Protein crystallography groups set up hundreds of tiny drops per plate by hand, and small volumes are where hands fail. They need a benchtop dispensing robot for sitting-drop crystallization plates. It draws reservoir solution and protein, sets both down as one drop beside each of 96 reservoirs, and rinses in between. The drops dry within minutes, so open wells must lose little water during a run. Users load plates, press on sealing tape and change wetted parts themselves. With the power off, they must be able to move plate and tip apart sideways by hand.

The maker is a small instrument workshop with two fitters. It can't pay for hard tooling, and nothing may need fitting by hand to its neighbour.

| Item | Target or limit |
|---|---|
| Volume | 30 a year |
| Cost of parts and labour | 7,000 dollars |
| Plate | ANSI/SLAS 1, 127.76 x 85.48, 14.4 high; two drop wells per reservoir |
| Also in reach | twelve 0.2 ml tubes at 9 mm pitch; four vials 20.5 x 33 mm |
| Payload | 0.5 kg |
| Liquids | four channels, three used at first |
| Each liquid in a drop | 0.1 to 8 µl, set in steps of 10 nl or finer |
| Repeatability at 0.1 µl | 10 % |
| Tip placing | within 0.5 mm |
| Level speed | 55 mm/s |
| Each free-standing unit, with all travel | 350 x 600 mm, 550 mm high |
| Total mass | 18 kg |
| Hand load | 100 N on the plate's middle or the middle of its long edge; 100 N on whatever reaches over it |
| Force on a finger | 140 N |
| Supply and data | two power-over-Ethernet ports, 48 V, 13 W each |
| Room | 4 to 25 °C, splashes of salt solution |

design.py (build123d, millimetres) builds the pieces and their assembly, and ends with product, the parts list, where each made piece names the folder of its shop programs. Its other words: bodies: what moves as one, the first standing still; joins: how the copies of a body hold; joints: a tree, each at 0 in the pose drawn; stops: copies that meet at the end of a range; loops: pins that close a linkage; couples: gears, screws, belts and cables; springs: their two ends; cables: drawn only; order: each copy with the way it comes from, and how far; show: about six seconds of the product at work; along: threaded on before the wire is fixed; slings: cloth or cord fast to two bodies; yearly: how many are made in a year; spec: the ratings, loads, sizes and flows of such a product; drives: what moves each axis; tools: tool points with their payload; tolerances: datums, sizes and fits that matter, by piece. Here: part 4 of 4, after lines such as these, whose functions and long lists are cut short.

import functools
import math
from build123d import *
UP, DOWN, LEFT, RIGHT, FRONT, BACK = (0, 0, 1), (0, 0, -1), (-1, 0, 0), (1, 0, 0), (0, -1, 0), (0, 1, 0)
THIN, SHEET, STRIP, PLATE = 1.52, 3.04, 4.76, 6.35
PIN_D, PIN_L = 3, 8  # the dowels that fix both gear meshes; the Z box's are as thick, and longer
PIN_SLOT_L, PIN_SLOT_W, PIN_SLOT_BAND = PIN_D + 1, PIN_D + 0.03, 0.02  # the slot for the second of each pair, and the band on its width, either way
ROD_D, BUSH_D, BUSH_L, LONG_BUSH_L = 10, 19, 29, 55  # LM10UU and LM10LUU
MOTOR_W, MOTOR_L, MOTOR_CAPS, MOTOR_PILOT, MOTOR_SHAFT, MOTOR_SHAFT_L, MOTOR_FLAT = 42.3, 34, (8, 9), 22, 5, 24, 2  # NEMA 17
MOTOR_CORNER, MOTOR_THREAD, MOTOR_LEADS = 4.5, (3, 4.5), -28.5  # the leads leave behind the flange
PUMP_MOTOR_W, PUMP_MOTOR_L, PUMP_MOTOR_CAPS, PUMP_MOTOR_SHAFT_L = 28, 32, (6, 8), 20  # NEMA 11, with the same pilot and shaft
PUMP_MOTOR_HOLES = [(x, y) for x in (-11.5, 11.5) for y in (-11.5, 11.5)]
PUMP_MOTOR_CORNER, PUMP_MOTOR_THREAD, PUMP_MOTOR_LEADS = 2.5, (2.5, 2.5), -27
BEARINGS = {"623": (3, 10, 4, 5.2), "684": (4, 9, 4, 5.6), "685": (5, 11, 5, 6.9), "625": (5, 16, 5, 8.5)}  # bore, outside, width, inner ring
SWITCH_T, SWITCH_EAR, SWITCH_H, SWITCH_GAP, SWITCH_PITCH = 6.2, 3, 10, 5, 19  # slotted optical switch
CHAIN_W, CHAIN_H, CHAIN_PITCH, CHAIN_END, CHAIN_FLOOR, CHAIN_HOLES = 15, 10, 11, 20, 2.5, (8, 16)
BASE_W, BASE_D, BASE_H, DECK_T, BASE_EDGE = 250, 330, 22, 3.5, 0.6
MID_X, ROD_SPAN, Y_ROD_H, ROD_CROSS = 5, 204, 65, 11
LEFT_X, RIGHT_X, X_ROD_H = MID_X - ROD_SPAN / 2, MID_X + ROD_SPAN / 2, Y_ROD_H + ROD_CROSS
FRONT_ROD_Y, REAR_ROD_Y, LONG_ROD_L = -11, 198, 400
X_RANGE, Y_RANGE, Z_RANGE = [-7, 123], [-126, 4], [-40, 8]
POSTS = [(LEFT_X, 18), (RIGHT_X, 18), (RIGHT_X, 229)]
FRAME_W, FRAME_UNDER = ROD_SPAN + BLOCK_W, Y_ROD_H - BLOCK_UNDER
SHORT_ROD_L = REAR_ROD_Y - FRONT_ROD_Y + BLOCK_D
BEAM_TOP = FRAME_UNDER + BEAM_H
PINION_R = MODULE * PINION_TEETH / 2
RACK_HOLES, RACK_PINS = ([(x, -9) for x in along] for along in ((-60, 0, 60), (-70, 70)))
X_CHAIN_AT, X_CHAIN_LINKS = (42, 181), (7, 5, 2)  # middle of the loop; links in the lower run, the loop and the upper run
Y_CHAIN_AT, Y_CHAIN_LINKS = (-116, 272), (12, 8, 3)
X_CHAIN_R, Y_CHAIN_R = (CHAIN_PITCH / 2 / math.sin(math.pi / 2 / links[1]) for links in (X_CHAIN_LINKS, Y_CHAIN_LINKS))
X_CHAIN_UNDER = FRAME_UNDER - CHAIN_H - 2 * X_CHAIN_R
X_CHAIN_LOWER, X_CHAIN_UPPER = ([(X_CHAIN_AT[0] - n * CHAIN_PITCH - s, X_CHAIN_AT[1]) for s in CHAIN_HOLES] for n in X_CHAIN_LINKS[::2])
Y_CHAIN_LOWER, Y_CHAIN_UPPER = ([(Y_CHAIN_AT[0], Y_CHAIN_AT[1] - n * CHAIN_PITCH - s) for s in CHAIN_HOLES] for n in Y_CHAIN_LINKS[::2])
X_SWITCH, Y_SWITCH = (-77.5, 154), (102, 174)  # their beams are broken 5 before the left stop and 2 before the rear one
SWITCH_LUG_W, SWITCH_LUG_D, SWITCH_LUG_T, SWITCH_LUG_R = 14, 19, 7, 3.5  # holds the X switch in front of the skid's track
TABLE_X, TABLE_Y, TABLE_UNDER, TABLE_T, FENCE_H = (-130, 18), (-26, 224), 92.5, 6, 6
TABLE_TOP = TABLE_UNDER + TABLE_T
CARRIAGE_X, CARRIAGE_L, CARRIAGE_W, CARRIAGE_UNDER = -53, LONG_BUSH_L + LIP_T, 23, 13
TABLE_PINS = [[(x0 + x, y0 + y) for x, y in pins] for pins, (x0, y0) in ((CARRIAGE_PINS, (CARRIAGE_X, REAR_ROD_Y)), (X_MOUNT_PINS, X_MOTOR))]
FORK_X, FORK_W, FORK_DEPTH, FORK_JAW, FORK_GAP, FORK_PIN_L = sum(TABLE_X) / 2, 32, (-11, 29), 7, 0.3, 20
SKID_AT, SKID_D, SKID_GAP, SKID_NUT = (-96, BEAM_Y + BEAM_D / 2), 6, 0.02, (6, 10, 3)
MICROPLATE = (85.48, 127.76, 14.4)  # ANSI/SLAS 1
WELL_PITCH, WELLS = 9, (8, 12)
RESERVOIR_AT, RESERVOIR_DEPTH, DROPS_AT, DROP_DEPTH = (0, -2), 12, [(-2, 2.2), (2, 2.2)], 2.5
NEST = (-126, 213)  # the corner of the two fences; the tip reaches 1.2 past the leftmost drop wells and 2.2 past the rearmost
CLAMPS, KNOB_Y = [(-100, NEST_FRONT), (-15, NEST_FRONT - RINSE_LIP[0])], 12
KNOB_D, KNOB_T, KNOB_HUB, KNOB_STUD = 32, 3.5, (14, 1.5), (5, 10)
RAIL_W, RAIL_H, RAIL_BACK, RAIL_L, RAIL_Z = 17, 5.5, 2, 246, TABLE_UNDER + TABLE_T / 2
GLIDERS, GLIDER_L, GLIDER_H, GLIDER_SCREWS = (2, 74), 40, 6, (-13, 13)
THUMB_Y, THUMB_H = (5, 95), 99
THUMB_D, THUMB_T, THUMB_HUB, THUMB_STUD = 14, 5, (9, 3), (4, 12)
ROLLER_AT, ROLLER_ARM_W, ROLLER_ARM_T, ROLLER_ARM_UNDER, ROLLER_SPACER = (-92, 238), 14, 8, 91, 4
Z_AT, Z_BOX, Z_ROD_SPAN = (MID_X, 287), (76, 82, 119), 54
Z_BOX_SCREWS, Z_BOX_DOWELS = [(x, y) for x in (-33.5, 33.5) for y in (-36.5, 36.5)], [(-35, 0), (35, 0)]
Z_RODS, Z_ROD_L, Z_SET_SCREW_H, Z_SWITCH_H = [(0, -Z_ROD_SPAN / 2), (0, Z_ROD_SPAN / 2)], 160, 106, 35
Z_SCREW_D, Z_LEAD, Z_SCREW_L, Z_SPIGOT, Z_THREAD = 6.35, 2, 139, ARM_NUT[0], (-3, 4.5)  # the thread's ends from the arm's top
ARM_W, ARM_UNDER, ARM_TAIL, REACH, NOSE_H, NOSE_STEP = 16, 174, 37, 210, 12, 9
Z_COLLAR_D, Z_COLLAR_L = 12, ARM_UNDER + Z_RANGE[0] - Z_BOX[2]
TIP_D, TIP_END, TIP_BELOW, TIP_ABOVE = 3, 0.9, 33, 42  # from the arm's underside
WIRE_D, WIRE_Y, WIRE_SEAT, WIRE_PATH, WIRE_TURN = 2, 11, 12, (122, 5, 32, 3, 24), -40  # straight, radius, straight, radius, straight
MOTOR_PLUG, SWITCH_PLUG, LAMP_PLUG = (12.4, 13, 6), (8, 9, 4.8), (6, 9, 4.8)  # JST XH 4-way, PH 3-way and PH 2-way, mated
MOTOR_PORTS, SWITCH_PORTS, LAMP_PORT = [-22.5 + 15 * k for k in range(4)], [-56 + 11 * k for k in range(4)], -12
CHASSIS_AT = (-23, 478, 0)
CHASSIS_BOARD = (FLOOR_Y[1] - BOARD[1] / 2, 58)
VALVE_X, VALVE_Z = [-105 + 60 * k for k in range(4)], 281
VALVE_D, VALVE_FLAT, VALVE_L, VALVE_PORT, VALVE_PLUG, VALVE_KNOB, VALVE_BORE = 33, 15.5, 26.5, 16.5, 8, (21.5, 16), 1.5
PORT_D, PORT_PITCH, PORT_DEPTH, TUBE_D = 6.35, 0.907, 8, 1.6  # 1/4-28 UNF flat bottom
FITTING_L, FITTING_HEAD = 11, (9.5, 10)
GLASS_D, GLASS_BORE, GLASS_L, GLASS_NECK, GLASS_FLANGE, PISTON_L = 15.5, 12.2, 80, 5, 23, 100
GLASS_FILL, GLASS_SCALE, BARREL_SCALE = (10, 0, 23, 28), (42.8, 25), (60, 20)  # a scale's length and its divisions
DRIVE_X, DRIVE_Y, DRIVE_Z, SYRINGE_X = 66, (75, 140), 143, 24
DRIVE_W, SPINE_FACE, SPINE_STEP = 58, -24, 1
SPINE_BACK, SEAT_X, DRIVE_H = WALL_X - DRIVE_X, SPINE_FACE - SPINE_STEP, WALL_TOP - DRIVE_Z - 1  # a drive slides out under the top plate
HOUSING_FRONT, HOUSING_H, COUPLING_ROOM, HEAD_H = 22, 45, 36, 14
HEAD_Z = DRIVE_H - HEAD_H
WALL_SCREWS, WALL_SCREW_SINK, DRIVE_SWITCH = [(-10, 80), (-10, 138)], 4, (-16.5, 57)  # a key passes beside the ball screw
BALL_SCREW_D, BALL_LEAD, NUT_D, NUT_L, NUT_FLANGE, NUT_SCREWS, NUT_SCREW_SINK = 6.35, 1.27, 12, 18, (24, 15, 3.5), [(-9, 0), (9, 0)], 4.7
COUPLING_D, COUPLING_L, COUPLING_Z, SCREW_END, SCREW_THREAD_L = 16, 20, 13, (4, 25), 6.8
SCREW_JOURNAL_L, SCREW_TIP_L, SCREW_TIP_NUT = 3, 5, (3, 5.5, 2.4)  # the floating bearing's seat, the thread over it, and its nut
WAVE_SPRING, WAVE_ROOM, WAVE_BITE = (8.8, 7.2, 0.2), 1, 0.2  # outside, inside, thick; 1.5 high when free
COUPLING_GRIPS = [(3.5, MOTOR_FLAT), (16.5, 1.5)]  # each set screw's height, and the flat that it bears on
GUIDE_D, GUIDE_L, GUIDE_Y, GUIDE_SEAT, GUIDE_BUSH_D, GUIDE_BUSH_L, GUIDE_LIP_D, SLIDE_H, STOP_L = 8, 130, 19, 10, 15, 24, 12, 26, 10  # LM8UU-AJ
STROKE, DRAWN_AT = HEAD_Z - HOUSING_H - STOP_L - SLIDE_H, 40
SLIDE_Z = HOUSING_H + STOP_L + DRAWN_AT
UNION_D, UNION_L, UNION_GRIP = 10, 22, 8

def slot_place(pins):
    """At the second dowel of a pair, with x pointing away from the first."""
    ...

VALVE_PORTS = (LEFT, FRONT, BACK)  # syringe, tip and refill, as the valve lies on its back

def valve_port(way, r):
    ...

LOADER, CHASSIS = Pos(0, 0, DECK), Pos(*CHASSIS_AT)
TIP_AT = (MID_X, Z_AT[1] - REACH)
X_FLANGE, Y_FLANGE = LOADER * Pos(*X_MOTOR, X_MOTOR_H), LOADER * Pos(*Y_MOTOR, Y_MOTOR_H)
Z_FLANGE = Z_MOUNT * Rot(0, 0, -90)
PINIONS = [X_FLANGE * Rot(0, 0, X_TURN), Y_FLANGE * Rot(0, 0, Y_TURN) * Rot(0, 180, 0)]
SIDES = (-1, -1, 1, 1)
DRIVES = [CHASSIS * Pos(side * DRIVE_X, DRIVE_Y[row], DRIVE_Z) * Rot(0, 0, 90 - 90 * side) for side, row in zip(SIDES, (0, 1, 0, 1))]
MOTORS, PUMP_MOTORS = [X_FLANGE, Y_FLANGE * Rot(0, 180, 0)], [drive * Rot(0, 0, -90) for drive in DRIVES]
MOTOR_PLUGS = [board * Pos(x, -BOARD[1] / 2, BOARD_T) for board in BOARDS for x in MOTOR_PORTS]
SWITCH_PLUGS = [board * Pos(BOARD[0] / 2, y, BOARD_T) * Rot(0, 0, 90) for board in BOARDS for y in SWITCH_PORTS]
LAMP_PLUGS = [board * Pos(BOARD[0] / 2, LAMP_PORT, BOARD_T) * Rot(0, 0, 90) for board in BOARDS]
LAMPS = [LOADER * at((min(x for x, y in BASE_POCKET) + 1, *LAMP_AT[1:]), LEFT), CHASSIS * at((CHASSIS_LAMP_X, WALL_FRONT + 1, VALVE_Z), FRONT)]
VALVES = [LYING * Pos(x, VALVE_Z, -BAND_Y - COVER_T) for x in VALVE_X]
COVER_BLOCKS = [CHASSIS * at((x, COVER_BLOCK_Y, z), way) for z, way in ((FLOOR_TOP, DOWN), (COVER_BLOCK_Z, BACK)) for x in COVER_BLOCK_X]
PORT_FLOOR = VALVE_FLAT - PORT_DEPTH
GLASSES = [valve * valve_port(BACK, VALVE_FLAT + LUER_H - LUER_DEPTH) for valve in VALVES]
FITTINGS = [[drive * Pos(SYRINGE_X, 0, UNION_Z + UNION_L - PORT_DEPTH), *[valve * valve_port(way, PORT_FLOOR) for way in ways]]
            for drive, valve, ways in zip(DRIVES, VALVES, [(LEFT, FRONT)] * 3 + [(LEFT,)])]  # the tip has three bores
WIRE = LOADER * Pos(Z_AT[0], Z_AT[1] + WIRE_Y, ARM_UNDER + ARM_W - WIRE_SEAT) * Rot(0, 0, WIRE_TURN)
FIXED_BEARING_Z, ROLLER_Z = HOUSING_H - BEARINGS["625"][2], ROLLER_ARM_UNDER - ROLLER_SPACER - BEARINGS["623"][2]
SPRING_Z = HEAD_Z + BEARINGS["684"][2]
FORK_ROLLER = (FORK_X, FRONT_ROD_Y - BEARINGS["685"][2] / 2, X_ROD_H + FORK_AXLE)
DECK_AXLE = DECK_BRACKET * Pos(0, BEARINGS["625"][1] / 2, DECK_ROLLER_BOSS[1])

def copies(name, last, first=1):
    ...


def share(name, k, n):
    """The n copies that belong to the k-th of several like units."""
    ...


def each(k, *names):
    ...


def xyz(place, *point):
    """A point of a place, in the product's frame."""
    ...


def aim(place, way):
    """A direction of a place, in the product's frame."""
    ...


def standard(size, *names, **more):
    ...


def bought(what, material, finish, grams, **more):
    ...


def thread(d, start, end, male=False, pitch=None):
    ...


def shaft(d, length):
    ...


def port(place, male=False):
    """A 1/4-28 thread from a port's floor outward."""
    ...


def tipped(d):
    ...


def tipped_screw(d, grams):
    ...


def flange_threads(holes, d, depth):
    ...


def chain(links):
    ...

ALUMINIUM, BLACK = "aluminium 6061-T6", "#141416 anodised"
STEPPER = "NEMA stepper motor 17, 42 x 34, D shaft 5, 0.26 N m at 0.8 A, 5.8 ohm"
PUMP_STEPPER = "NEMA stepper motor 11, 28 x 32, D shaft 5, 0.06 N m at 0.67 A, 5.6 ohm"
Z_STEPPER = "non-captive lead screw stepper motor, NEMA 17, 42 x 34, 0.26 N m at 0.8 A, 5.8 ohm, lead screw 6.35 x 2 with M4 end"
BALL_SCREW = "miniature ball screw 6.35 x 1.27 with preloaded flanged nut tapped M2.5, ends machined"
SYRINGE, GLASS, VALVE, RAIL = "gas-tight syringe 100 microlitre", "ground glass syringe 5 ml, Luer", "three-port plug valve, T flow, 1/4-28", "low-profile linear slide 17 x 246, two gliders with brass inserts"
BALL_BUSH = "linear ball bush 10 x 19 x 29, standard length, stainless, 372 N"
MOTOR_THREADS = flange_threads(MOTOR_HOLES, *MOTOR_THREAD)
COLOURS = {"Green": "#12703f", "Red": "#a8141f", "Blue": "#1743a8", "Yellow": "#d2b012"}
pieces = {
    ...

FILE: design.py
    **standard("ISO4026 M3x3", "Z rod set screw", "Collet set screw", finish="blackened steel"),
    **standard("ISO4026 M3x4", "Cross rod set screw", "Left set screw", "Right set screw", "Pinion set screw", "Button set screw", finish="blackened steel"),
    **standard("ISO4026 M3x6", "Arm set screw", "Head set screw", "Coupling set screw", finish="blackened steel"),
    **standard("ISO7040 M5", "Lock nut"),
    **standard("ISO4032 M3", "Floating bearing nut"),
    **standard("ISO4032 M4", "Arm nut"),
    **standard("ISO4035 M6", "Skid nut"),
    **standard("ISO7089 M4", "Deck roller washer"),
    **standard("INSERT M3x6", "Cover insert"),
    **standard("ISO2338 3x8", "Rack dowel", "Table dowel"),
    **standard("ISO2338 3x10", "Datum pin"),
    **standard("ISO2338 3x12", "Z box dowel"),
    **standard("ISO2338 4x12", "Post dowel"),
    **standard("ISO2338 5x20", "Fork pin"),
    **standard("BEARING 623", "Shield roller inner ring", "Shield roller outer ring", finish="stainless steel"),
    **standard("BEARING 625", "Fixed bearing inner ring", "Fixed bearing outer ring"),
    **standard("BEARING 625", "Deck roller inner ring", "Deck roller outer ring", finish="stainless steel"),
    **standard("BEARING 684", "Floating bearing inner ring", "Floating bearing outer ring"),
    **standard("BEARING 685", "Fork roller inner ring", "Fork roller outer ring", finish="stainless steel"),
    **standard("ORING 2.5x2", "O-ring"),
    **standard("FOOT 8x2.2", "Barrel pad"),
    **standard("LED 3", "Status lamp", finish="blue plastic"),
    "Long rod": shaft(ROD_D, LONG_ROD_L), "Short rod": shaft(ROD_D, SHORT_ROD_L), "Cross rod": shaft(ROD_D, FRAME_W), "Z rod": shaft(ROD_D, Z_ROD_L), "Guide shaft": shaft(GUIDE_D, GUIDE_L),
    # A nylon tip presses with 160 N at most, too little to pinch a bush's sleeve.
    **{f"{name} set screw": tipped_screw(3, 0.11) for name in ("Post", "Carriage", "Z bush")},
    "Set screw tip": bought(tipped(3), "pa66", "white plastic", 0.003),
    "Skid screw": tipped_screw(SKID_D, 3.8), "Skid tip": bought(tipped(SKID_D), "pa66", "white plastic", 0.024),  # this tip bears 640 N
    # Salt can't be wiped out of the bushes, so they are stainless, as are the rollers' bearings
    **{name: bought(BALL_BUSH, "stainless steel 440C", "stainless steel", 30) for name in ("Post bush", "Z bush")},
    "Long bush": bought("linear ball bush 10 x 19 x 55, long, stainless, 588 N", "stainless steel 440C", "stainless steel", 62),
    "Guide bush": bought("linear ball bush 8 x 15 x 24, slit for adjustable clearance, stainless, 274 N", "stainless steel 440C", "stainless steel", 16),
    "Foot": bought("rubber foot 15 x 8, screw hole M3, 5 kg", "rubber", "black rubber", 1.6),
    "Board spacer": bought("round spacer M3 x 3, bore 3.2, outside 6, nylon", "PA6", "white plastic", 0.07),
    "Roller spacer": bought("spacer sleeve 3.2 x 5 x 4", "brass C360", "nickel", 0.4),
    "Fork roller shim": bought("shim ring 5 x 7 x 0.5", "stainless steel 304", "stainless steel", 0.07),
    "Valve sleeve": bought("spacer sleeve 2.6 x 3.5 x 24", "brass C360", "brass", 0.9),
    "Stop sleeve": bought("spacer sleeve 8.2 x 14 x 10", "PA6", "white plastic", 1.2),
    "Motor caps": bought(STEPPER, "aluminium A380", "aluminium", 53.2, threads=MOTOR_THREADS),
    "Motor stator": bought(STEPPER, "mild steel S235", "black paint", 162.6),
    "Motor shaft": bought(STEPPER, "stainless steel 303", "steel", 4.1),
    "Syringe motor caps": bought(PUMP_STEPPER, "aluminium A380", "aluminium", 19.2, threads=flange_threads(PUMP_MOTOR_HOLES, *PUMP_MOTOR_THREAD)),
    "Syringe motor stator": bought(PUMP_STEPPER, "mild steel S235", "black paint", 87.3),
    "Syringe motor shaft": bought(PUMP_STEPPER, "stainless steel 303", "steel", 3.5),
    "Z motor caps": bought(Z_STEPPER, "aluminium A380", "aluminium", 50, threads=MOTOR_THREADS),
    "Z motor stator": bought(Z_STEPPER, "mild steel S235", "black paint", 130),
    "Z rotor": bought(Z_STEPPER, "mild steel S235", "steel", 45),
    "Z screw": bought(Z_STEPPER, "stainless steel 303", "steel", 33, threads=[thread(Z_SPIGOT, *[(0, 0, Z_COLLAR_L + ARM_W + z) for z in Z_THREAD], True)]),
    "Ball screw": bought(BALL_SCREW, "bearing steel 100Cr6", "steel", 29, threads=[thread(5, (0, 0, FIXED_BEARING_Z), (0, 0, FIXED_BEARING_Z - SCREW_THREAD_L), True),
                                                                                  thread(SCREW_TIP_NUT[0], *[(0, 0, HEAD_Z + SCREW_JOURNAL_L + z) for z in (0, SCREW_TIP_L)], True)]),
    "Ball nut": bought(BALL_SCREW, "bearing steel 100Cr6", "steel", 17, threads=[thread(2.5, (x, y, 0), (x, y, -NUT_FLANGE[2])) for x, y in NUT_SCREWS]),
    # 26 N on both bearings takes out their axial play; the plunger's seal pulls the other way with 2 N.
    "Wave spring": bought("bearing preload wave spring for a 9 mm seat, free 1.5, 26 N at 1.0", "stainless spring steel 301", "stainless steel", 0.03, flexible=True),
    "Coupling": bought("beam coupling 16 x 20, bores 4 and 5", "aluminium 7075-T6", "aluminium", 9,
                       threads=[thread(3, (COUPLING_D / 2, 0, z), (2.5, 0, z)) for z, flat in COUPLING_GRIPS]),
    "Index switch": bought("slotted optical switch, 5 mm gap, 3.3 V, with lead", "PC", "black plastic", 2),
    "Z index switch": bought("slotted optical switch, 13 mm gap, 3.3 V, with lead", "PC", "black plastic", 3),
    "X chain": chain(X_CHAIN_LINKS), "Y chain": chain(Y_CHAIN_LINKS),
    "Shield rail": bought(RAIL, "aluminium 6063-T6", BLACK, 37),
    "Shield glider": bought(RAIL, "acetal (POM)", "black plastic", 3, threads=[thread(3, (-GLIDER_H, y, 0), (-RAIL_BACK, y, 0)) for y in GLIDER_SCREWS]),
    "Ethernet jack": bought("RJ45 jack with magnetics and PoE rectifier, 57 V 0.35 A", "PBT-GF30", "nickel", 6),
    "Stop socket": bought("pluggable terminal header, 2-way, 3.81 pitch, 8 A", "PBT-GF30", "green plastic", 0.7),
    "Motor plug": bought("JST XH socket with keyed plug, 4-way, 3 A", "PA6", "white plastic", 1),
    "Switch plug": bought("JST PH socket with keyed plug, 3-way, 2 A", "PA6", "white plastic", 0.4),
    "Lamp plug": bought("JST PH socket with keyed plug, 2-way, 2 A", "PA6", "white plastic", 0.3),
    "Microplate": bought("sitting-drop crystallization plate, 96 wells, ANSI/SLAS 1", "PS", "clear", 55, prop=True),
    "Vial": bought("glass vial 20.5 x 33", "glass", "clear", 7),
    "Sample strip": bought("sample strip, 8 wells", "PP", "clear", 1.5),
    "Tip": bought("three-bore dispensing microtip", "PTFE", "clear", 1),
    "Syringe barrel": bought(SYRINGE, "glass", "clear", 11),
    "Syringe needle": bought(SYRINGE, "stainless steel 316", "stainless steel", 4),
    "Syringe plunger": bought(SYRINGE, "stainless steel 316", "stainless steel", 2),
    "Needle union": bought("needle to 1/4-28 union with gripper ferrule", "PTFE", "white plastic", 3, threads=[port(Pos(0, 0, UNION_L - PORT_DEPTH))]),
    "Valve body": bought(VALVE, "PTFE", "white plastic", 42, threads=[port(valve_port(way, PORT_FLOOR)) for way in VALVE_PORTS]),
    "Valve knob": bought(VALVE, "PTFE", "black plastic", 8),
    "Luer adapter": bought("1/4-28 to female Luer adapter", "PP", "white plastic", 1, threads=[port(Pos(), True)]),
    "Blanking plug": bought("1/4-28 flat-bottom plug, headless, socket 3", "PP", "white plastic", 0.2, threads=[port(Pos(), True)]),
    "Glass barrel": bought(GLASS, "glass", "clear", 17),
    "Glass piston": bought(GLASS, "glass", "clear", 14),
    **{f"{name} fitting": bought("1/4-28 gripper fitting for 1.6 mm tube", "PP", f"{colour} plastic", 1, threads=[port(Pos(), True)]) for name, colour in COLOURS.items()},
}
pieces["Table"]["threads"] = [thread(KNOB_STUD[0], (x, KNOB_Y, TABLE_T), (x, KNOB_Y, 0)) for x, y in CLAMPS]
pieces["Clamp knob"]["threads"] = [thread(KNOB_STUD[0], (0, 0, -2), (0, 0, -KNOB_STUD[1]), True)]
pieces["Slider"]["threads"] = [thread(THUMB_STUD[0], (-STRIP, y, THUMB_H - RAIL_Z), (0, y, THUMB_H - RAIL_Z)) for y in THUMB_Y]
pieces["Shield knob"]["threads"] = [thread(THUMB_STUD[0], (0, 0, -2), (0, 0, -THUMB_STUD[1]), True)]

FOUR = (1, 2, 3, 4)
bodies = {
    "base": ["Base-1"],
    "frame": [*each(1, "Long rod", "Short rod", "Stop collar", "Beam", "Flag post", "Y motor mount", "Rack", "Index switch", "X chain", "Nut bar"), *each(2, "Motor caps", "Motor stator"),
              *[c for name in ("Cross rod", "Left block", "Right block", "Flag post screw", "Y mount screw", "Switch screw", "X chain upper screw", "Y chain upper screw") for c in copies(name, 2)],
              *copies("X rack screw", 3), *copies("Cross rod set screw", 4), *copies("Left set screw", 3), *copies("Right set screw", 4), *copies("Y motor screw", 4),
              *copies("Rack dowel", 2), *copies("Deck roller screw", 2), *copies("Deck roller washer", 2), *each(1, "Deck roller bracket", "Deck roller axle screw", "Deck roller inner ring")],
    "table": [*each(1, "Table", "Datum pin", "Carriage", "Long bush", "Carriage set screw", "Fork", "Fork pin", "Fork roller inner ring", "X motor mount", "Motor caps", "Motor stator",
                    "Chain bracket", "X flag", "Microplate", "Rinse block", "Sample strip", "Shield rail", "Skid screw", "Skid tip", "Skid nut"), "Nut bar-2", "Set screw tip-4", *copies("Table dowel", 4),
              *[c for name in ("X mount screw", "Bracket screw", "Flag screw", "X chain lower screw", "Plate clamp", "Clamp knob", "Fork roller shim") for c in copies(name, 2)],
              *copies("Table screw", 6), *copies("X motor screw", 4), *copies("Vial", 4), *copies("Rail screw", 3)],
    "shield": [*each(1, "Slider", "Roller arm", "Roller spacer", "Shield roller inner ring", "Shield roller outer ring", "Roller screw", "Shield bar", "Shield"),
               *copies("Shield glider", 2), *copies("Glider screw", 4), *copies("Roller arm screw", 2), *copies("Shield screw", 3), *copies("Shield knob", 2)],
    "arm": [*each(1, "Arm", "Arm nut", "Z screw", "Screw collar", "Collet", "Collet set screw", "Nose cap", "Guide loop"), *copies("Z rod", 2), *copies("Z rod set screw", 2), *copies("Arm set screw", 2)],
    "tip": ["Tip-1", *copies("O-ring", 3)],
    "x rotor": each(1, "Motor shaft", "Pinion", "Pinion set screw"),
    "y rotor": each(2, "Motor shaft", "Pinion", "Pinion set screw"),
    "z rotor": ["Z rotor-1"],
    "fork roller": ["Fork roller outer ring-1"],
    "deck roller": ["Deck roller outer ring-1"],
    **{f"plunger {k}": [*each(k, "Plunger carriage", "Ball nut", "Guide bush", "Guide clamp screw", "Button clamp", "Button set screw", "Syringe plunger"),
                        *share("Nut screw", k, 2), *share("Button clamp screw", k, 2)] for k in FOUR},
    **{f"screw {k}": [*share("Coupling set screw", k, 2), *each(k, "Syringe motor shaft", "Ball screw", "Coupling", "Lock nut", "Fixed bearing inner ring", "Floating bearing inner ring", "Floating bearing nut")]
       for k in FOUR},
    **{f"valve {k}": [f"Valve knob-{k}"] for k in FOUR},
    **{f"refill {k}": [f"Glass piston-{k}"] for k in FOUR},
}

# Set screws, the floating bearings' nuts, and the screws of the chains and the rollers have removable thread locker, which is not listed as a join
joins = [
    *[[f"Post dowel-{k}", "Base-1", "press"] for k in (1, 2, 3)], *[[f"Z box dowel-{k}", "Base-1", "press"] for k in (1, 2)],
    ["Datum pin-1", "Table-1", "press"], ["Fork pin-1", "Fork-1", "press"], ["Fork roller inner ring-1", "Fork pin-1", "press"], ["Nose cap-1", "Collet-1", "press"],
    *[[dowel, seat, "press"] for dowel, seat in zip(copies("Rack dowel", 4) + copies("Table dowel", 4), [f"{name}-1" for name in ("Beam", "Base", "Carriage", "X motor mount") for twice in (1, 2)])],
    *[[f"Cover block-{k}", "Cover-1", "glue"] for k in FOUR], *[[sleeve, f"Valve body-{k}", "press"] for k in FOUR for sleeve in share("Valve sleeve", k, 2)],
    # Plate and rinse block also stand between the fences and the noses of the two clamps
    ["Microplate-1", "Table-1", "rests"], ["Rinse block-1", "Table-1", "rests"], ["Sample strip-1", "Rinse block-1", "rests"], *[[vial, "Rinse block-1", "rests"] for vial in copies("Vial", 4)],
    *[[ring, "Tip-1", "press"] for ring in copies("O-ring", 3)],
    ["Status lamp-1", "Base-1", "glue"], ["Status lamp-2", "Valve bar-1", "glue"],
    *[[socket, f"Driver board-{k}", "solder"] for k in (1, 2) for socket in [*each(k, "Ethernet jack", "Stop socket", "Lamp plug"), *share("Motor plug", k, 4), *share("Switch plug", k, 4)]],
    # The union's ferrule is screwed tight on the needle, and the glass syringe is wrung into a Luer taper; both come off by hand
    *[join for k in FOUR for join in ([*each(k, "Needle union", "Syringe needle"), "press"], [*each(k, "Glass barrel", "Luer adapter"), "press"], [*each(k, "Stop sleeve", "Bearing block"), "rests"],
                                      [*each(k, "Guide bush", "Plunger carriage"), "clamp"], [*each(k, "Barrel pad", "Drive head"), "glue"])],
]


def joint(name, kind, on, moves, point, axis, **more):
    return {"name": name, "type": kind, "on": on, "moves": moves, "at": point, "axis": list(axis), **more}


joints = [
    joint("y", "slide", "base", "frame", xyz(LOADER, RIGHT_X, POSTS[1][1], Y_ROD_H), BACK, range=Y_RANGE),
    joint("x", "slide", "frame", "table", xyz(LOADER, CARRIAGE_X, REAR_ROD_Y, X_ROD_H), RIGHT, range=X_RANGE),
    # The arm's weight holds each bush to one side of its play, and the floating tip takes up what is left in height.
    # For shipping, the motor runs the screw up out of its nut and the arm is lifted out; it is lowered in again on site.
    joint("z", "slide", "base", "arm", xyz(LOADER, *Z_AT, Z_BOX[2]), UP, range=Z_RANGE, comes_out=True),
    joint("shield", "slide", "table", "shield", xyz(LOADER, TABLE_X[0] - RAIL_H / 2, sum(GLIDERS) / 2, RAIL_Z), BACK, range=[-Y_RANGE[1], -Y_RANGE[0]]),
    joint("tip float", "slide", "arm", "tip", xyz(LOADER, *TIP_AT, ARM_UNDER), UP, range=[0, 4], lifts_off=True),
    joint("x rotor", "hinge", "table", "x rotor", xyz(X_FLANGE, 0, 0, 0), UP),
    joint("y rotor", "hinge", "frame", "y rotor", xyz(Y_FLANGE, 0, 0, 0), UP),
    joint("z rotor", "hinge", "base", "z rotor", xyz(Z_FLANGE, 0, 0, 0), UP),
    joint("fork roller", "hinge", "table", "fork roller", xyz(LOADER, FORK_X, FRONT_ROD_Y, FORK_ROLLER[2]), BACK),
    joint("deck roller", "hinge", "frame", "deck roller", xyz(DECK_AXLE, 0, 0, BEARINGS["625"][2] / 2), RIGHT),
    *[joint(f"syringe {k}", "slide", "base", f"plunger {k}", xyz(drive, 0, GUIDE_Y, SLIDE_Z + GUIDE_BUSH_L / 2), UP, range=[-DRAWN_AT, STROKE - DRAWN_AT]) for k, drive in zip(FOUR, DRIVES)],
    *[joint(f"screw {k}", "hinge", "base", f"screw {k}", xyz(drive, 0, 0, HOUSING_H), UP) for k, drive in zip(FOUR, DRIVES)],
    *[joint(f"valve {k}", "hinge", "base", f"valve {k}", xyz(valve, 0, 0, VALVE_PORT), FRONT, holds_by=each(k, "Valve body", "Valve knob")) for k, valve in zip(FOUR, VALVES)],
    # A ground piston runs freely; the water shut in under it holds it up
    *[joint(f"refill {k}", "slide", "base", f"refill {k}", xyz(glass, 0, 0, GLASS_L), UP, range=[-fill, 45 - fill], comes_out=True, holds_by=each(k, "Glass barrel", "Glass piston"))
      for k, glass, fill in zip(FOUR, GLASSES, GLASS_FILL)],
]

stops = [
    {"joint": "y", "at": Y_RANGE[0], "between": ["Stop collar-1", "Post-3"]}, {"joint": "y", "at": Y_RANGE[1], "between": ["Right block-1", "Post-2"]},
    {"joint": "x", "at": X_RANGE[0], "between": ["Carriage-1", "Left block-2"]}, {"joint": "x", "at": X_RANGE[1], "between": ["Carriage-1", "Right block-2"]},
    {"joint": "z", "at": Z_RANGE[0], "between": ["Screw collar-1", "Z box-1"]}, {"joint": "tip float", "at": 0, "between": ["O-ring-1", "Collet-1"]},
    *[{"joint": f"syringe {k}", "at": -DRAWN_AT, "between": each(k, "Guide bush", "Stop sleeve")} for k in FOUR],
    *[{"joint": f"syringe {k}", "at": STROKE - DRAWN_AT, "between": each(k, "Plunger carriage", "Drive head")} for k in FOUR],
]

couples = [
    {"follows": "x rotor", "drive": "x", "ratio": math.degrees(1 / PINION_R), "between": ["Pinion-1", "Rack-1"]},
    {"follows": "y rotor", "drive": "y", "ratio": math.degrees(1 / PINION_R), "between": ["Pinion-2", "Rack-2"]},
    {"follows": "z rotor", "drive": "z", "ratio": -360 / Z_LEAD, "between": ["Z rotor-1", "Z screw-1"], "unit": True},
    {"follows": "fork roller", "drive": "x", "between": ["Fork roller outer ring-1", "Cross rod-1"], "friction": True},
    {"follows": "deck roller", "drive": "y", "between": ["Deck roller outer ring-1", "Base-1"], "friction": True},
    *[{"follows": f"screw {k}", "drive": f"syringe {k}", "ratio": -360 / BALL_LEAD, "between": each(k, "Ball screw", "Ball nut"), "unit": True} for k in FOUR],
]

# The sense resistors fix Z's peak at 0.18 A and every other driver's at 0.53 A; the program can only lower it.
# A NEMA 17 motor gives 0.23 N m for each ampere. X and Y: 0.53 A on a 4.75 mm pinion stalls at 25 N.
# Z: 0.18 A on a 2 mm lead gives 130 N at low speed, under what a finger bears, and about 27 N at full speed; without current, the detent torque holds eight times the arm's weight.
# Syringes: a NEMA 11 motor at 0.53 A, four fifths of its rating, holds 0.034 N m, eleven times its detent torque, so every half step (3.175 micrometres, 5.3 nl) is stable.
#   On a 1.27 mm lead, 30 N and 0.012 N m of drag ask 0.019 N m. The motor's size is the force limit: it stalls at 96 N, under what a finger or the plunger (137 N) bears.
drives = [
    {"joint": "x", "by": each(1, "Motor stator", "Motor shaft"), "rated": 20, "peak": 25, "speed": 55},
    {"joint": "y", "by": each(2, "Motor stator", "Motor shaft"), "rated": 20, "peak": 25, "speed": 55},
    {"joint": "z", "by": ["Z motor stator-1", "Z rotor-1"], "rated": 20, "peak": 27, "speed": 25},
    *[{"joint": f"syringe {k}", "by": each(k, "Syringe motor stator", "Syringe motor shaft"), "rated": 30, "peak": 70, "speed": 4} for k in FOUR],
]


def put(names, way=None, travel=50):
    step = {"put": [names] if isinstance(names, str) else list(names)}
    return step | {"from": list(way), "travel": travel} if way else step


def group(name, steps, way=None, travel=50):
    """Built aside, then put in."""
    return [{"group": name, "steps": steps}, put("@" + name, way, travel)]


def motor(k):
    return each(k, "Motor caps", "Motor stator", "Motor shaft")


def soft_screw(name, k):
    return [name, f"Set screw tip-{k}"]


def post_steps(k, way, travel):
    return group(f"post {k}", [put(f"Post-{k}"), put(f"Post bush-{k}", FRONT), put(soft_screw(f"Post set screw-{k}", k), UP)], way, travel)


def pinion_steps(k, way):
    return [put(f"Pinion-{k}", way), put(f"Pinion set screw-{k}", aim(PINIONS[k - 1], BACK), 15)]


def cross_rod_steps(k, carried):
    """The blocks stay loose on their cross rod until the side rods are through them."""
    return [put(f"Cross rod-{k}"), *carried, put(f"Left block-{k}", LEFT), put(f"Right block-{k}", RIGHT)]


def lock_blocks(k):
    return [put([f"Cross rod set screw-{n}" for n in (k, k + 2)], FRONT, 15), put(f"Left set screw-{k}", LEFT), put(f"Right set screw-{k}", RIGHT)]


def board_steps(k, top, way):
    """The sockets are fitted from top; the board and its screws go in from way."""
    sockets = [*each(k, "Ethernet jack", "Stop socket", "Lamp plug"), *share("Motor plug", k, 4), *share("Switch plug", k, 4)]
    return [*group(f"board {k}", [put(f"Driver board-{k}"), put(sockets, top)], way), put(share("Board screw", k, 4), way)]


def drive_steps(k):
    """A key in the coupling's upper set screw holds the ball screw while the floating bearing's nut is tightened."""
    out, back, side = (aim(DRIVES[k - 1], way) for way in (RIGHT, LEFT, BACK))
    screw = [put(each(k, "Ball screw", "Ball nut")), put(f"Bearing retainer-{k}", DOWN), put(each(k, "Fixed bearing inner ring", "Fixed bearing outer ring"), DOWN), put(f"Lock nut-{k}", DOWN)]
    carriage = [put(f"Plunger carriage-{k}"), put(f"Guide bush-{k}", DOWN), put(f"Guide clamp screw-{k}", side)]
    spine = [put(f"Spine-{k}"), put(f"Index switch-{k + 2}", out), put(share("Switch screw", k + 2, 2), out)]
    syringe = [put(each(k, "Syringe barrel", "Syringe needle", "Syringe plunger")), put(f"Button clamp-{k}", DOWN), put(f"Button set screw-{k}", out), put(f"Needle union-{k}", UP),
               put(f"{list(COLOURS)[k - 1]} fitting-1", UP)]
    return group(f"drive {k}", [
        put(f"Bearing block-{k}"), *group(f"screw {k}", screw, UP), put(share("Retainer screw", k, 2), UP, 20),
        *group(f"motor {k}", [put(each(k, "Syringe motor caps", "Syringe motor stator", "Syringe motor shaft")), put(f"Coupling-{k}", UP)], DOWN), put(share("Drive motor screw", k, 4), UP), put(share("Coupling set screw", k, 2), out),
        put(f"Guide shaft-{k}", UP), put(f"Stop sleeve-{k}", UP, 130), *group(f"carriage {k}", carriage, UP, 80), put(share("Nut screw", k, 2), UP),
        put(each(k, "Floating bearing inner ring", "Floating bearing outer ring"), UP), put(f"Floating bearing nut-{k}", UP), put(f"Wave spring-{k}", UP),
        put(f"Drive head-{k}", UP), put(f"Head set screw-{k}", side), put(f"Barrel pad-{k}", out),
        *group(f"spine {k}", spine, back), put(share("Spine screw", k, 4), back),
        *group(f"syringe {k}", syringe, out), put(share("Button clamp screw", k, 2), DOWN, 20), put(f"Barrel adapter-{k}", out), put(share("Adapter screw", k, 2), out),
    ], out, 100) + [put(share("Wall screw", k, 2), out, 80)]


def valve_steps(k):
    return [*group(f"valve {k}", [put(each(k, "Valve body", "Valve knob")), put(share("Valve sleeve", k, 2), BACK)], FRONT), put(share("Valve screw", k, 2), FRONT)]


def port_steps(k):
    fittings = [*copies(f"{list(COLOURS)[k - 1]} fitting", len(FITTINGS[k - 1]), 2), "Blanking plug-1"]  # the plug takes a port that has no fitting
    return [put(f"Luer adapter-{k}", UP, 15), *[put(name, way, 12) for name, way in zip(fittings, (LEFT, DOWN))], put(each(k, "Glass barrel", "Glass piston"), UP)]


def cover_block_steps(k):
    return group(f"cover block {k}", [put(f"Cover block-{k}"), put(f"Cover insert-{k}", aim(COVER_BLOCKS[k - 1], UP), 15)], BACK)


# The Y guide is aligned on its own rods before anything is locked. The beam's two bores hold the side rods; blocks and posts are threaded on loose.
# The stage is lowered on the three dowels, each post turns on its dowel to follow its rod, and the frame is run from end to end before the post screws are tightened.
# The front blocks are locked last, at the rear stop, where the posts give them their span.
# Then, at the front stop, the deck roller is let down on the deck and its two screws are tightened from the left.
# The skid is set to a 0.02 feeler at the highest place of its track, and its nut is locked from the left.
deck_roller = [put("Deck roller bracket-1"), put(each(1, "Deck roller inner ring", "Deck roller outer ring"), RIGHT), put("Deck roller axle screw-1", RIGHT)]
y_motor = [put("Y motor mount-1"), put(motor(2), UP), put(copies("Y motor screw", 4), DOWN), *pinion_steps(2, DOWN)]
fork = [put("Fork-1"), *group("fork roller", [put(each(1, "Fork roller inner ring", "Fork roller outer ring")), put("Fork roller shim-1", FRONT), put("Fork roller shim-2", BACK)], UP), put("Fork pin-1", FRONT)]
x_carriage = [put("Carriage-1"), put(copies("Table dowel", 2), UP), put("Long bush-1", LEFT, 60), put(soft_screw("Carriage set screw-1", 4), UP)]
table = [
    put("Table-1"), put("Datum pin-1", UP), put("X flag-1", DOWN), put(copies("Flag screw", 2), DOWN), put(["Shield rail-1", *copies("Shield glider", 2)], LEFT), put(copies("Rail screw", 3), LEFT),
    *group("fork", fork, DOWN), put(copies("Table screw", 6, 5), UP), put(each(1, "Skid screw", "Skid tip"), UP), put("Skid nut-1", DOWN),
]
x_motor = [put("X motor mount-1"), put(copies("Table dowel", 4, 3), UP), put(motor(1), DOWN), put(copies("X motor screw", 4), UP), *pinion_steps(1, UP)]
stage = [
    put("Beam-1"), put(copies("Rack dowel", 2), UP), put("Rack-1", UP), put(copies("X rack screw", 3), DOWN), put("Index switch-1", UP), put(copies("Switch screw", 2), UP),
    put("Flag post-1", DOWN), put(copies("Flag post screw", 2), UP), *group("Y motor", y_motor, DOWN), put(copies("Y mount screw", 2), DOWN),
    put("X chain-1", DOWN), put("Nut bar-1", DOWN, 15), put(copies("X chain upper screw", 2), UP), put("Y chain-1", LEFT), put(copies("Y chain upper screw", 2), UP),
    put("Short rod-1", FRONT, 60), put("Long rod-1", BACK, 220), put("Left set screw-3", LEFT), put("Right set screw-3", RIGHT),
    *group("rear rod", cross_rod_steps(2, group("carriage", x_carriage, LEFT, 90)), BACK, 200), *lock_blocks(2),
    *post_steps(1, FRONT, 60), *post_steps(2, FRONT, 60), *post_steps(3, BACK, 170), put("Stop collar-1", BACK), put("Right set screw-4", RIGHT),
    *group("table", table, UP), put(copies("Table screw", 4), UP), *group("front rod", cross_rod_steps(1, []), FRONT),
    *group("X motor", x_motor, DOWN, 90), put(copies("X mount screw", 2), UP),
    put("Chain bracket-1", FRONT, 80), put(copies("Bracket screw", 2), FRONT), put("Nut bar-2", UP, 15), put(copies("X chain lower screw", 2), DOWN),
]
z_motor = [put(each(1, "Z motor caps", "Z motor stator", "Z rotor", "Z screw")), put("Z motor plate-1", UP, 170), put(copies("Z motor screw", 4), UP)]
z_box = [
    put("Z box-1"), put("Z index switch-1", DOWN), put(copies("Z switch screw", 2), FRONT, 90), *group("Z motor", z_motor, DOWN, 200), put(copies("Z plate screw", 2), DOWN),
    put(copies("Z bush", 2), UP, 80), put(copies("Bush spacer", 2), UP), put(copies("Z bush", 4, 3), UP), put(soft_screw("Z bush set screw-1", 5), FRONT), put(soft_screw("Z bush set screw-2", 6), BACK),
    *group("channel", [put("Channel-1"), put("Channel strip-1", FRONT), put("Strip screw-1", FRONT)], FRONT), put(copies("Channel screw", 2), FRONT),
]
arm = [
    put("Arm-1"), put(copies("Z rod", 2), DOWN), put(copies("Z rod set screw", 2), LEFT), put("Collet-1", UP), put("Collet set screw-1", FRONT), put("Nose cap-1", DOWN),
    put("Guide loop-1", UP), put("Arm set screw-2", LEFT),
]
slider = [
    put("Slider-1"), put("Roller arm-1", RIGHT), put(copies("Roller arm screw", 2), LEFT), put("Roller spacer-1", DOWN),
    put(each(1, "Shield roller inner ring", "Shield roller outer ring"), DOWN), put("Roller screw-1", DOWN),
]
chassis = [
    put("Floor-1"), put(copies("Foot", 8, 5), DOWN), put(copies("Foot screw", 8, 5), DOWN),
    put("Left wall-1", UP), *group("right wall", [put("Right wall-1"), put(copies("Board spacer", 4), LEFT), *board_steps(2, LEFT, LEFT)], UP), put(copies("Floor screw", 6), DOWN), put("Top plate-1", UP), put(copies("Top screw", 4), UP),
    *[step for k in FOUR for step in drive_steps(k)],
    *group("valve bar", [put("Valve bar-1"), put("Status lamp-2", BACK)], FRONT), put(copies("Bar screw", 4), FRONT), *[step for k in FOUR for step in valve_steps(k)],
    *group("cover", [put("Cover-1"), *[step for k in FOUR for step in cover_block_steps(k)]], FRONT, 80), put(copies("Cover screw", 2), DOWN), put(copies("Cover screw", 4, 3), BACK, 20),
    *[step for k in FOUR for step in port_steps(k)], put("Parking clip-1", FRONT), put(copies("Clip screw", 2), BACK, 20), put("Back plate-1", BACK), put(copies("Back screw", 4), BACK),
]
order = [
    put("Base-1"), put([*copies("Post dowel", 3), *copies("Z box dowel", 2), *copies("Rack dowel", 4, 3), "Index switch-2"], UP), put(copies("Switch screw", 4, 3), UP),
    put("Rack-2", UP), put(copies("Y rack screw", 3), DOWN), put("Status lamp-1", RIGHT, 15),
    *group("stage", stage, UP, 90), put(copies("Post screw", 6), DOWN), *lock_blocks(1), put("Nut bar-3", UP, 15), put(copies("Y chain lower screw", 2), DOWN),
    *group("deck roller", deck_roller, FRONT, 75), put(copies("Deck roller washer", 2), LEFT), put(copies("Deck roller screw", 2), LEFT),
    *group("Z box", z_box, UP, 130), put(copies("Z box screw", 4), DOWN), put("Screw collar-1", UP), *group("arm", arm, UP, 170), put("Arm nut-1", UP, 15), put("Arm set screw-1", LEFT),
    *board_steps(1, UP, DOWN),  # the leads are plugged in while the base is open
    *group("bottom", [put("Bottom plate-1"), put(copies("Foot", 4), DOWN), put(copies("Foot screw", 4), DOWN)], DOWN), put(copies("Bottom screw", 6), DOWN),
    *group("slider", slider, LEFT, 80), put(copies("Glider screw", 4), LEFT), put("Microplate-1", UP, 20),
    *group("rinse block", [put("Rinse block-1"), put([*copies("Vial", 4), "Sample strip-1"], UP)], RIGHT, 80), put(copies("Plate clamp", 2), UP, 20), put(copies("Clamp knob", 2), UP, 20),
    *group("shield", [put("Shield bar-1"), put("Shield-1", UP), put(copies("Shield screw", 3), UP)], UP), put(copies("Shield knob", 2), LEFT),
    *group("tip", [put("Tip-1"), *[put(ring, DOWN, 60) for ring in copies("O-ring", 3, 1)[::-1]]], UP, 60), *group("chassis", chassis, BACK),
]


def over(x, y):
    """Joint values that bring a point of the table under the tip."""
    return {"x": round(TIP_AT[0] - x, 2), "y": round(TIP_AT[1] - y, 2)}


def well(column, row, dx, dy):
    return over(NEST[0] + MICROPLATE[0] / 2 + (column - 3.5) * WELL_PITCH + dx, NEST[1] - MICROPLATE[1] / 2 + (row - 5.5) * WELL_PITCH + dy)


def pump(mm):
    return {f"syringe {k}": mm for k in (1, 2, 3)}


PLATE_Z = TABLE_TOP + MICROPLATE[2] - (ARM_UNDER - TIP_BELOW)  # the tip is level with the plate's top
DIP, CLEAR_OF_SHIELD = {"z": round(PLATE_Z - RESERVOIR_DEPTH + 2, 1)}, {"z": round(PLATE_Z + 8, 1), "tip float": 0}
TOUCH = {"z": round(PLATE_Z - DROP_DEPTH - 1, 1), "tip float": 1}  # the tip stands on the well's floor, and the arm goes 1 further
# Syringes 1 to 3 draw and dispense through the tip; syringe 4, whose tip port is plugged until a four-bore tip is fitted, runs only to its glass syringe.
show = [
    {"move": well(1, 9, *RESERVOIR_AT) | {"valve 4": 180}, "seconds": 1.6}, {"move": DIP, "seconds": 0.8}, {"move": pump(-20) | {"syringe 4": -10}, "seconds": 0.7}, {"move": CLEAR_OF_SHIELD, "seconds": 0.3},
    {"move": well(1, 9, *DROPS_AT[0]), "seconds": 0.3}, {"move": TOUCH, "seconds": 0.3}, {"move": pump(0), "seconds": 0.6}, {"move": CLEAR_OF_SHIELD, "seconds": 0.3},
    {"move": well(7, 11, *DROPS_AT[1]), "seconds": 0.8}, {"move": TOUCH, "seconds": 0.3}, {"move": pump(20) | {"syringe 4": 0}, "seconds": 0.6}, {"move": {"z": 0, "tip float": 0}, "seconds": 0.6},
    {"move": {"x": 0, "y": 0, "valve 4": 0} | pump(0), "seconds": 1},
]


OVER_NUT = CHAIN_FLOOR + SHEET + 2.7  # a cable's height in an end bracket, over the nut bar and its screws' tips


def run(body, place, *points):
    """Points of a cable on one body: (x, y, z), or (x, y, z, heading)."""
    return [[body, xyz(place, *point[:3]), *[aim(place, way) for way in point[3:]]] for point in points]


def cable(d, finish, *runs):
    return {"d": d, "finish": finish, "through": [point for points in runs for point in points]}


def from_plug(plug, size):
    return run("base", plug, (0, 0, size[2] / 2, FRONT))


def to_motor(body, flange, width=MOTOR_W, leads=MOTOR_LEADS):
    return run(body, flange, (0, 1.9 - width / 2, leads, BACK))


def through_y_chain(x, y):
    """Up through the deck at y, and along the chain in the lane at x."""
    low, loop = CHAIN_H / 2 + 0.5, Y_CHAIN_AT[1]
    return (run("base", LOADER, (-100, y, -14.5, LEFT), (x, y, -4.5, UP), (x, y + 14, OVER_NUT, BACK), (x, Y_CHAIN_LOWER[0][1] + 3, OVER_NUT, BACK), (x, Y_CHAIN_LOWER[0][1] + 15, low, BACK))
            + run("frame", LOADER, (x, loop, low, BACK), (x, loop + Y_CHAIN_R, CHAIN_H / 2 + Y_CHAIN_R, UP), (x, loop, 2 * Y_CHAIN_R + low, FRONT), (x, 217, 2 * Y_CHAIN_R + low, FRONT)))


def through_x_chain():
    """Along the chain, then close round the X motor's left side to its front, clear of the Y motor mount and the left post."""
    (loop, y), low, high = X_CHAIN_AT, X_CHAIN_UNDER + CHAIN_H / 2, FRAME_UNDER - CHAIN_H / 2
    upper, lower, over, under = X_CHAIN_UPPER[0][0], X_CHAIN_LOWER[0][0], X_CHAIN_UNDER + OVER_NUT, FRAME_UNDER - OVER_NUT
    return (run("frame", LOADER, (-10, y, under, RIGHT), (upper + 3, y, under, RIGHT), (upper + 15, y, high, RIGHT), (loop, y, high, RIGHT), (loop + X_CHAIN_R, y, high - X_CHAIN_R, DOWN), (loop, y, low, LEFT))
            + run("table", LOADER, (lower + 15, y, low, LEFT), (lower + 3, y, over, LEFT), (-65, y, over, LEFT), (-74, 172, over, FRONT), (-74, 132, over, FRONT),
                  (-65, 122.5, over, RIGHT), (-59, 122.5, over, RIGHT)))


def drive_cables(k):
    """A drive's motor and index switch, from the board up between the walls."""
    side, y, lane = SIDES[k], DRIVES[k].position.Y - CHASSIS_AT[1], 4 - 5 * k
    z = CHASSIS_BOARD[1] + MOTOR_PORTS[k]
    return [cable(3, "black rubber", from_plug(MOTOR_PLUGS[4 + k], MOTOR_PLUG), run("base", CHASSIS, (lane + 8, 30 - 3 * k, z + 4), (lane, 36, 100), (lane, y - 22, DRIVE_Z + PUMP_MOTOR_LEADS, BACK),
                  (side * 33, y, DRIVE_Z + PUMP_MOTOR_LEADS, (side, 0, 0))), to_motor("base", PUMP_MOTORS[k], PUMP_MOTOR_W, PUMP_MOTOR_LEADS)),
            cable(2, "grey rubber", from_plug(SWITCH_PLUGS[4 + k], SWITCH_PLUG), run("base", CHASSIS, (side * 12, y + side * DRIVE_SWITCH[0], DRIVE_Z + 35, UP)),
                  run("base", DRIVES[k], (SPINE_BACK - PLATE, *DRIVE_SWITCH, RIGHT), (SPINE_FACE, *DRIVE_SWITCH, RIGHT)))]


def lamp_leads(k, place, *points):
    return [cable(1, finish, run("base", LAMP_PLUGS[k], (side, 0, LAMP_PLUG[2] / 2, FRONT)), run("base", place * Pos(0, 0, side * 0.6), *points), run("base", LAMPS[k], (side * 1.25, 0, -4, UP)))
            for side, finish in ((-1, "black rubber"), (1, "red rubber"))]


def link_tube(k, *points):
    """From a syringe's needle to its valve."""
    top = FITTING_L + FITTING_HEAD[1]
    return cable(TUBE_D, "clear", run("base", FITTINGS[k][0], (0, 0, 0, UP), (0, 0, top, UP)), run("base", Pos(), *points), run("base", FITTINGS[k][1], (0, 0, top, DOWN), (0, 0, 0, DOWN)))


def tip_tube(k, hang, *arch):
    """From a valve along the bench, through the guide loop's eye and into the tip."""
    top, shift, (stem, outer, down, inner, up) = FITTING_L + FITTING_HEAD[1], k - 1, WIRE_PATH
    return cable(TUBE_D, "clear", run("base", FITTINGS[k][2], (0, 0, 0, UP), (0, 0, top, UP)),
                 run("base", Pos(), (0.3 * hang[0] + 0.7 * (CHASSIS_AT[0] + VALVE_X[k]), 466, 205), hang, (-40 + 16 * shift, 395 + 4 * shift, 4, RIGHT), (76 - 5 * shift, 380, 118), (55 - 8 * shift, 370, 174)),
                 run("arm", Pos(), (14, 328 + 2 * shift, 250)), run("arm", WIRE, (inner - 2 * outer, 0, stem - down + 6 - 3 * shift, (0, -0.8, 0.6))), run("arm", Pos(), *arch),
                 run("tip", LOADER, (TIP_AT[0] + shift, TIP_AT[1], ARM_UNDER + TIP_ABOVE, DOWN)))


# Supply: each unit takes 48 V, 0.27 A at most, and its data from a power-over-Ethernet switch, at the jack of its own driver board.
# Behind a 0.75 A fuse and a surge diode, a module gives the signature, limits the inrush and isolates the line from the rest by 1500 V.
# Rails on each board: 24 V, 0.4 A from that module for the lamp and the four chopper drivers (a motor takes 1.6 W at most), and 3.3 V, 0.25 A for the logic and the index switches.
# Stop: the drivers' 24 V leaves at the stop socket and comes back through a break contact of the controller's red button, which has one for each unit.
#   The button, or a pulled lead, takes the power from all motors without the program; the microcontroller only sees it, and homes again afterwards.
# Loader board: driver 1, X motor (0.53 A), through both chains; driver 2, Y motor (0.53 A), through the Y chain; driver 3, Z motor (0.18 A, by a sense resistor of its own), up through the deck.
#   Only this board has that resistor: a red label on it and another inside the bottom plate show that they belong together.
#   Input 1, X switch, through the Y chain; input 2, Y switch; input 3, Z switch. The fourth channel is spare.
#   The Z switch's lamp voltage is measured too: with that switch dead or unplugged, the arm is not sent up to its index.
# Chassis board: drivers 1 to 4, the syringe motors (0.53 A, a third of it at rest); inputs 1 to 4, their switches; all through the windows in the walls.
#   While all four dose, the board takes 9.8 W of its module's 10; at full speed three run at a time.
# Each board lights its status lamp. There are no brakes, encoders or fans; a reset disables the drivers of its own board.
# The chains open along their length, and every hole on a lead's way passes its plug.
# At both ends of each chain the cables are tied to the bracket's strain relief; the ties are not drawn
# The seven clear lines are FEP water tubes, each gripped by its fittings; a tip tube runs on as one bore of the tip
cables = [
    cable(3, "white plastic", from_plug(MOTOR_PLUGS[0], MOTOR_PLUG), run("base", LOADER, (-90, 112, -14.5, FRONT)), through_y_chain(-112.7, 98),
          run("frame", LOADER, (-111, 197, 52), (-95, 184, 48, RIGHT)), through_x_chain(), to_motor("table", MOTORS[0])),
    cable(3, "white plastic", from_plug(MOTOR_PLUGS[1], MOTOR_PLUG), run("base", LOADER, (-85, 110, -14.5, FRONT)), through_y_chain(-115.9, 94),
          run("frame", LOADER, (-114, 198, 55), (-98, 186.5, 52, RIGHT), (-78, 185.5, 54, RIGHT)), to_motor("frame", MOTORS[1])),
    cable(3, "black rubber", from_plug(MOTOR_PLUGS[2], MOTOR_PLUG), run("base", LOADER, (-45, 150, -14, RIGHT), (-6, 190, -13, BACK), (-8, 244, -13, BACK), (-13, 259, -2), (-21, 269, 7.5), (-23.5, 278, 10.5, BACK)),
          to_motor("base", Z_FLANGE)),
    cable(2, "white plastic", from_plug(SWITCH_PLUGS[0], SWITCH_PLUG), run("base", LOADER, (-28, 176, -10, FRONT), (-70, 104, -14.5)), through_y_chain(-118.6, 90),
          run("frame", LOADER, (-117, 196, 52), (-102, 185, 43, RIGHT), (-89, 184, 43, RIGHT), (-82, 175, 48), (-81.5, 162, 54.5), (X_SWITCH[0] - 2, X_SWITCH[1], BEAM_TOP - SWITCH_LUG_T - 2, UP), (*X_SWITCH, BEAM_TOP, UP))),
    cable(2, "grey rubber", from_plug(SWITCH_PLUGS[1], SWITCH_PLUG), run("base", LOADER, (90, Y_SWITCH[1], -16, RIGHT), (*Y_SWITCH, -DECK_T, UP), (*Y_SWITCH, 0, UP))),
    cable(2, "grey rubber", from_plug(SWITCH_PLUGS[2], SWITCH_PLUG), run("base", LOADER, (16, 245, -17, BACK), (16, 300, -14, BACK), (16, 316, 0, UP), (14, 322, Z_SWITCH_H - SWITCH_T / 2, UP))),
    *lamp_leads(0, LOADER, (-28, 224, -10, FRONT), (-45, 208, -6, LEFT), (-95, 200, -6, LEFT)),
    *[lead for k in range(4) for lead in drive_cables(k)],
    *lamp_leads(1, CHASSIS, (16, 50, 160), (18, 14, 205), (45, 13, 220), (80, 36, 252), (103, 38, 274)),
    link_tube(0, (-159, 530, 457), (-195, 505, 426), (-217, 488, 359), (-197, 478, 298)),
    link_tube(1, (-144, 590, 466), (-172, 545, 425), (-174, 505, 365), (-124, 487, 318), (-112, 478, 291)),
    link_tube(2, (30, 540, 463), (-39, 512, 429), (-70, 495, 386), (-72, 489, 329), (-52, 478, 291)),
    link_tube(3, (25, 590, 462), (-33, 545, 425), (-45, 505, 375), (-4, 487, 314), (8, 478, 291)),
    tip_tube(0, (-153, 440, 145), (-23, 275, 341), (-37, 235, 375), (-33, 195, 381), (-16, 140, 338), (-2, 95, 279)),
    tip_tube(1, (-113, 440, 146), (-21, 275, 337), (-28, 240, 358), (-22, 195, 361), (-8, 135, 317), (0, 95, 275)),
    tip_tube(2, (-65, 440, 147), (-17, 275, 332), (-22, 240, 348), (-16, 195, 347), (-6, 135, 308), (2, 95, 272)),
]

PLATE_MIDDLE = xyz(LOADER, NEST[0] + MICROPLATE[0] / 2, NEST[1] - MICROPLATE[1] / 2, TABLE_TOP)

product = {
    "name": "Protein crystallization robot", "yearly": 30,
    "pieces": pieces, "bodies": bodies, "joins": joins, "joints": joints, "stops": stops, "couples": couples,
    "loops": [{"between": ["base", "shield"], "type": "slot", "at": xyz(LOADER, *ROLLER_AT, ROLLER_Z + 2), "axis": list(UP), "along": list(RIGHT)}],
    "slings": [["X chain-1", "frame", "table"], ["Y chain-1", "base", "frame"]],
    "springs": [{"copy": f"Wave spring-{k}", "from": ["base", xyz(drive, 0, 0, SPRING_Z)], "to": ["base", xyz(drive, 0, 0, SPRING_Z + WAVE_ROOM)]} for k, drive in zip(FOUR, DRIVES)],
    "drives": drives,
    "tools": [{"on": "Table-1", "at": PLATE_MIDDLE, "payload_kg": 0.5},
              {"on": "Collet-1", "at": xyz(LOADER, *TIP_AT, ARM_UNDER - TIP_BELOW), "payload_kg": 0.02}],
    "cables": cables, "order": order, "show": show,
    "tolerances": {name: {"features": [{"at": xyz(slot_place(pins), PIN_SLOT_L / 2, 0, PIN_L / 4), "size": [-PIN_SLOT_BAND, PIN_SLOT_BAND]} for pins in pairs]}
                   for name, pairs in (("Rack", [RACK_PINS]), ("Table", TABLE_PINS), ("Z box", [Z_BOX_DOWELS]))},
    "spec": {
        "grams": 14500, "volts": 48, "watts": 26,  # two power-over-Ethernet ports of 13 W at most
        "loads": [{"on": "Table-1", "newtons": 100, "way": list(DOWN), "at": PLATE_MIDDLE},  # a hand presses sealing tape on the plate,
                  {"on": "Table-1", "newtons": 100, "way": list(DOWN), "at": xyz(LOADER, NEST[0], NEST[1] - MICROPLATE[1] / 2, TABLE_TOP)},  # out to its left edge
                  {"on": "Arm-1", "newtons": 100, "way": list(DOWN), "at": xyz(LOADER, TIP_AT[0], TIP_AT[1] + 2 * NOSE_STEP, ARM_UNDER + ARM_W)}],  # a hand leans on the arm
        "flows": [{"of": "water", "bar": 1, "in": xyz(VALVES[0] * valve_port(source, PORT_FLOOR), 0, 0, -1), "out": xyz(VALVES[0] * valve_port(sink, PORT_FLOOR), 0, 0, -1),
                   "open": {"valve 1": opened}, "shut": {"valve 1": shut}, "bore": 1}
                  for source, sink, opened, shut in ((LEFT, FRONT, 0, 180), (BACK, LEFT, 180, 0))],  # dispense, refill
    },
}
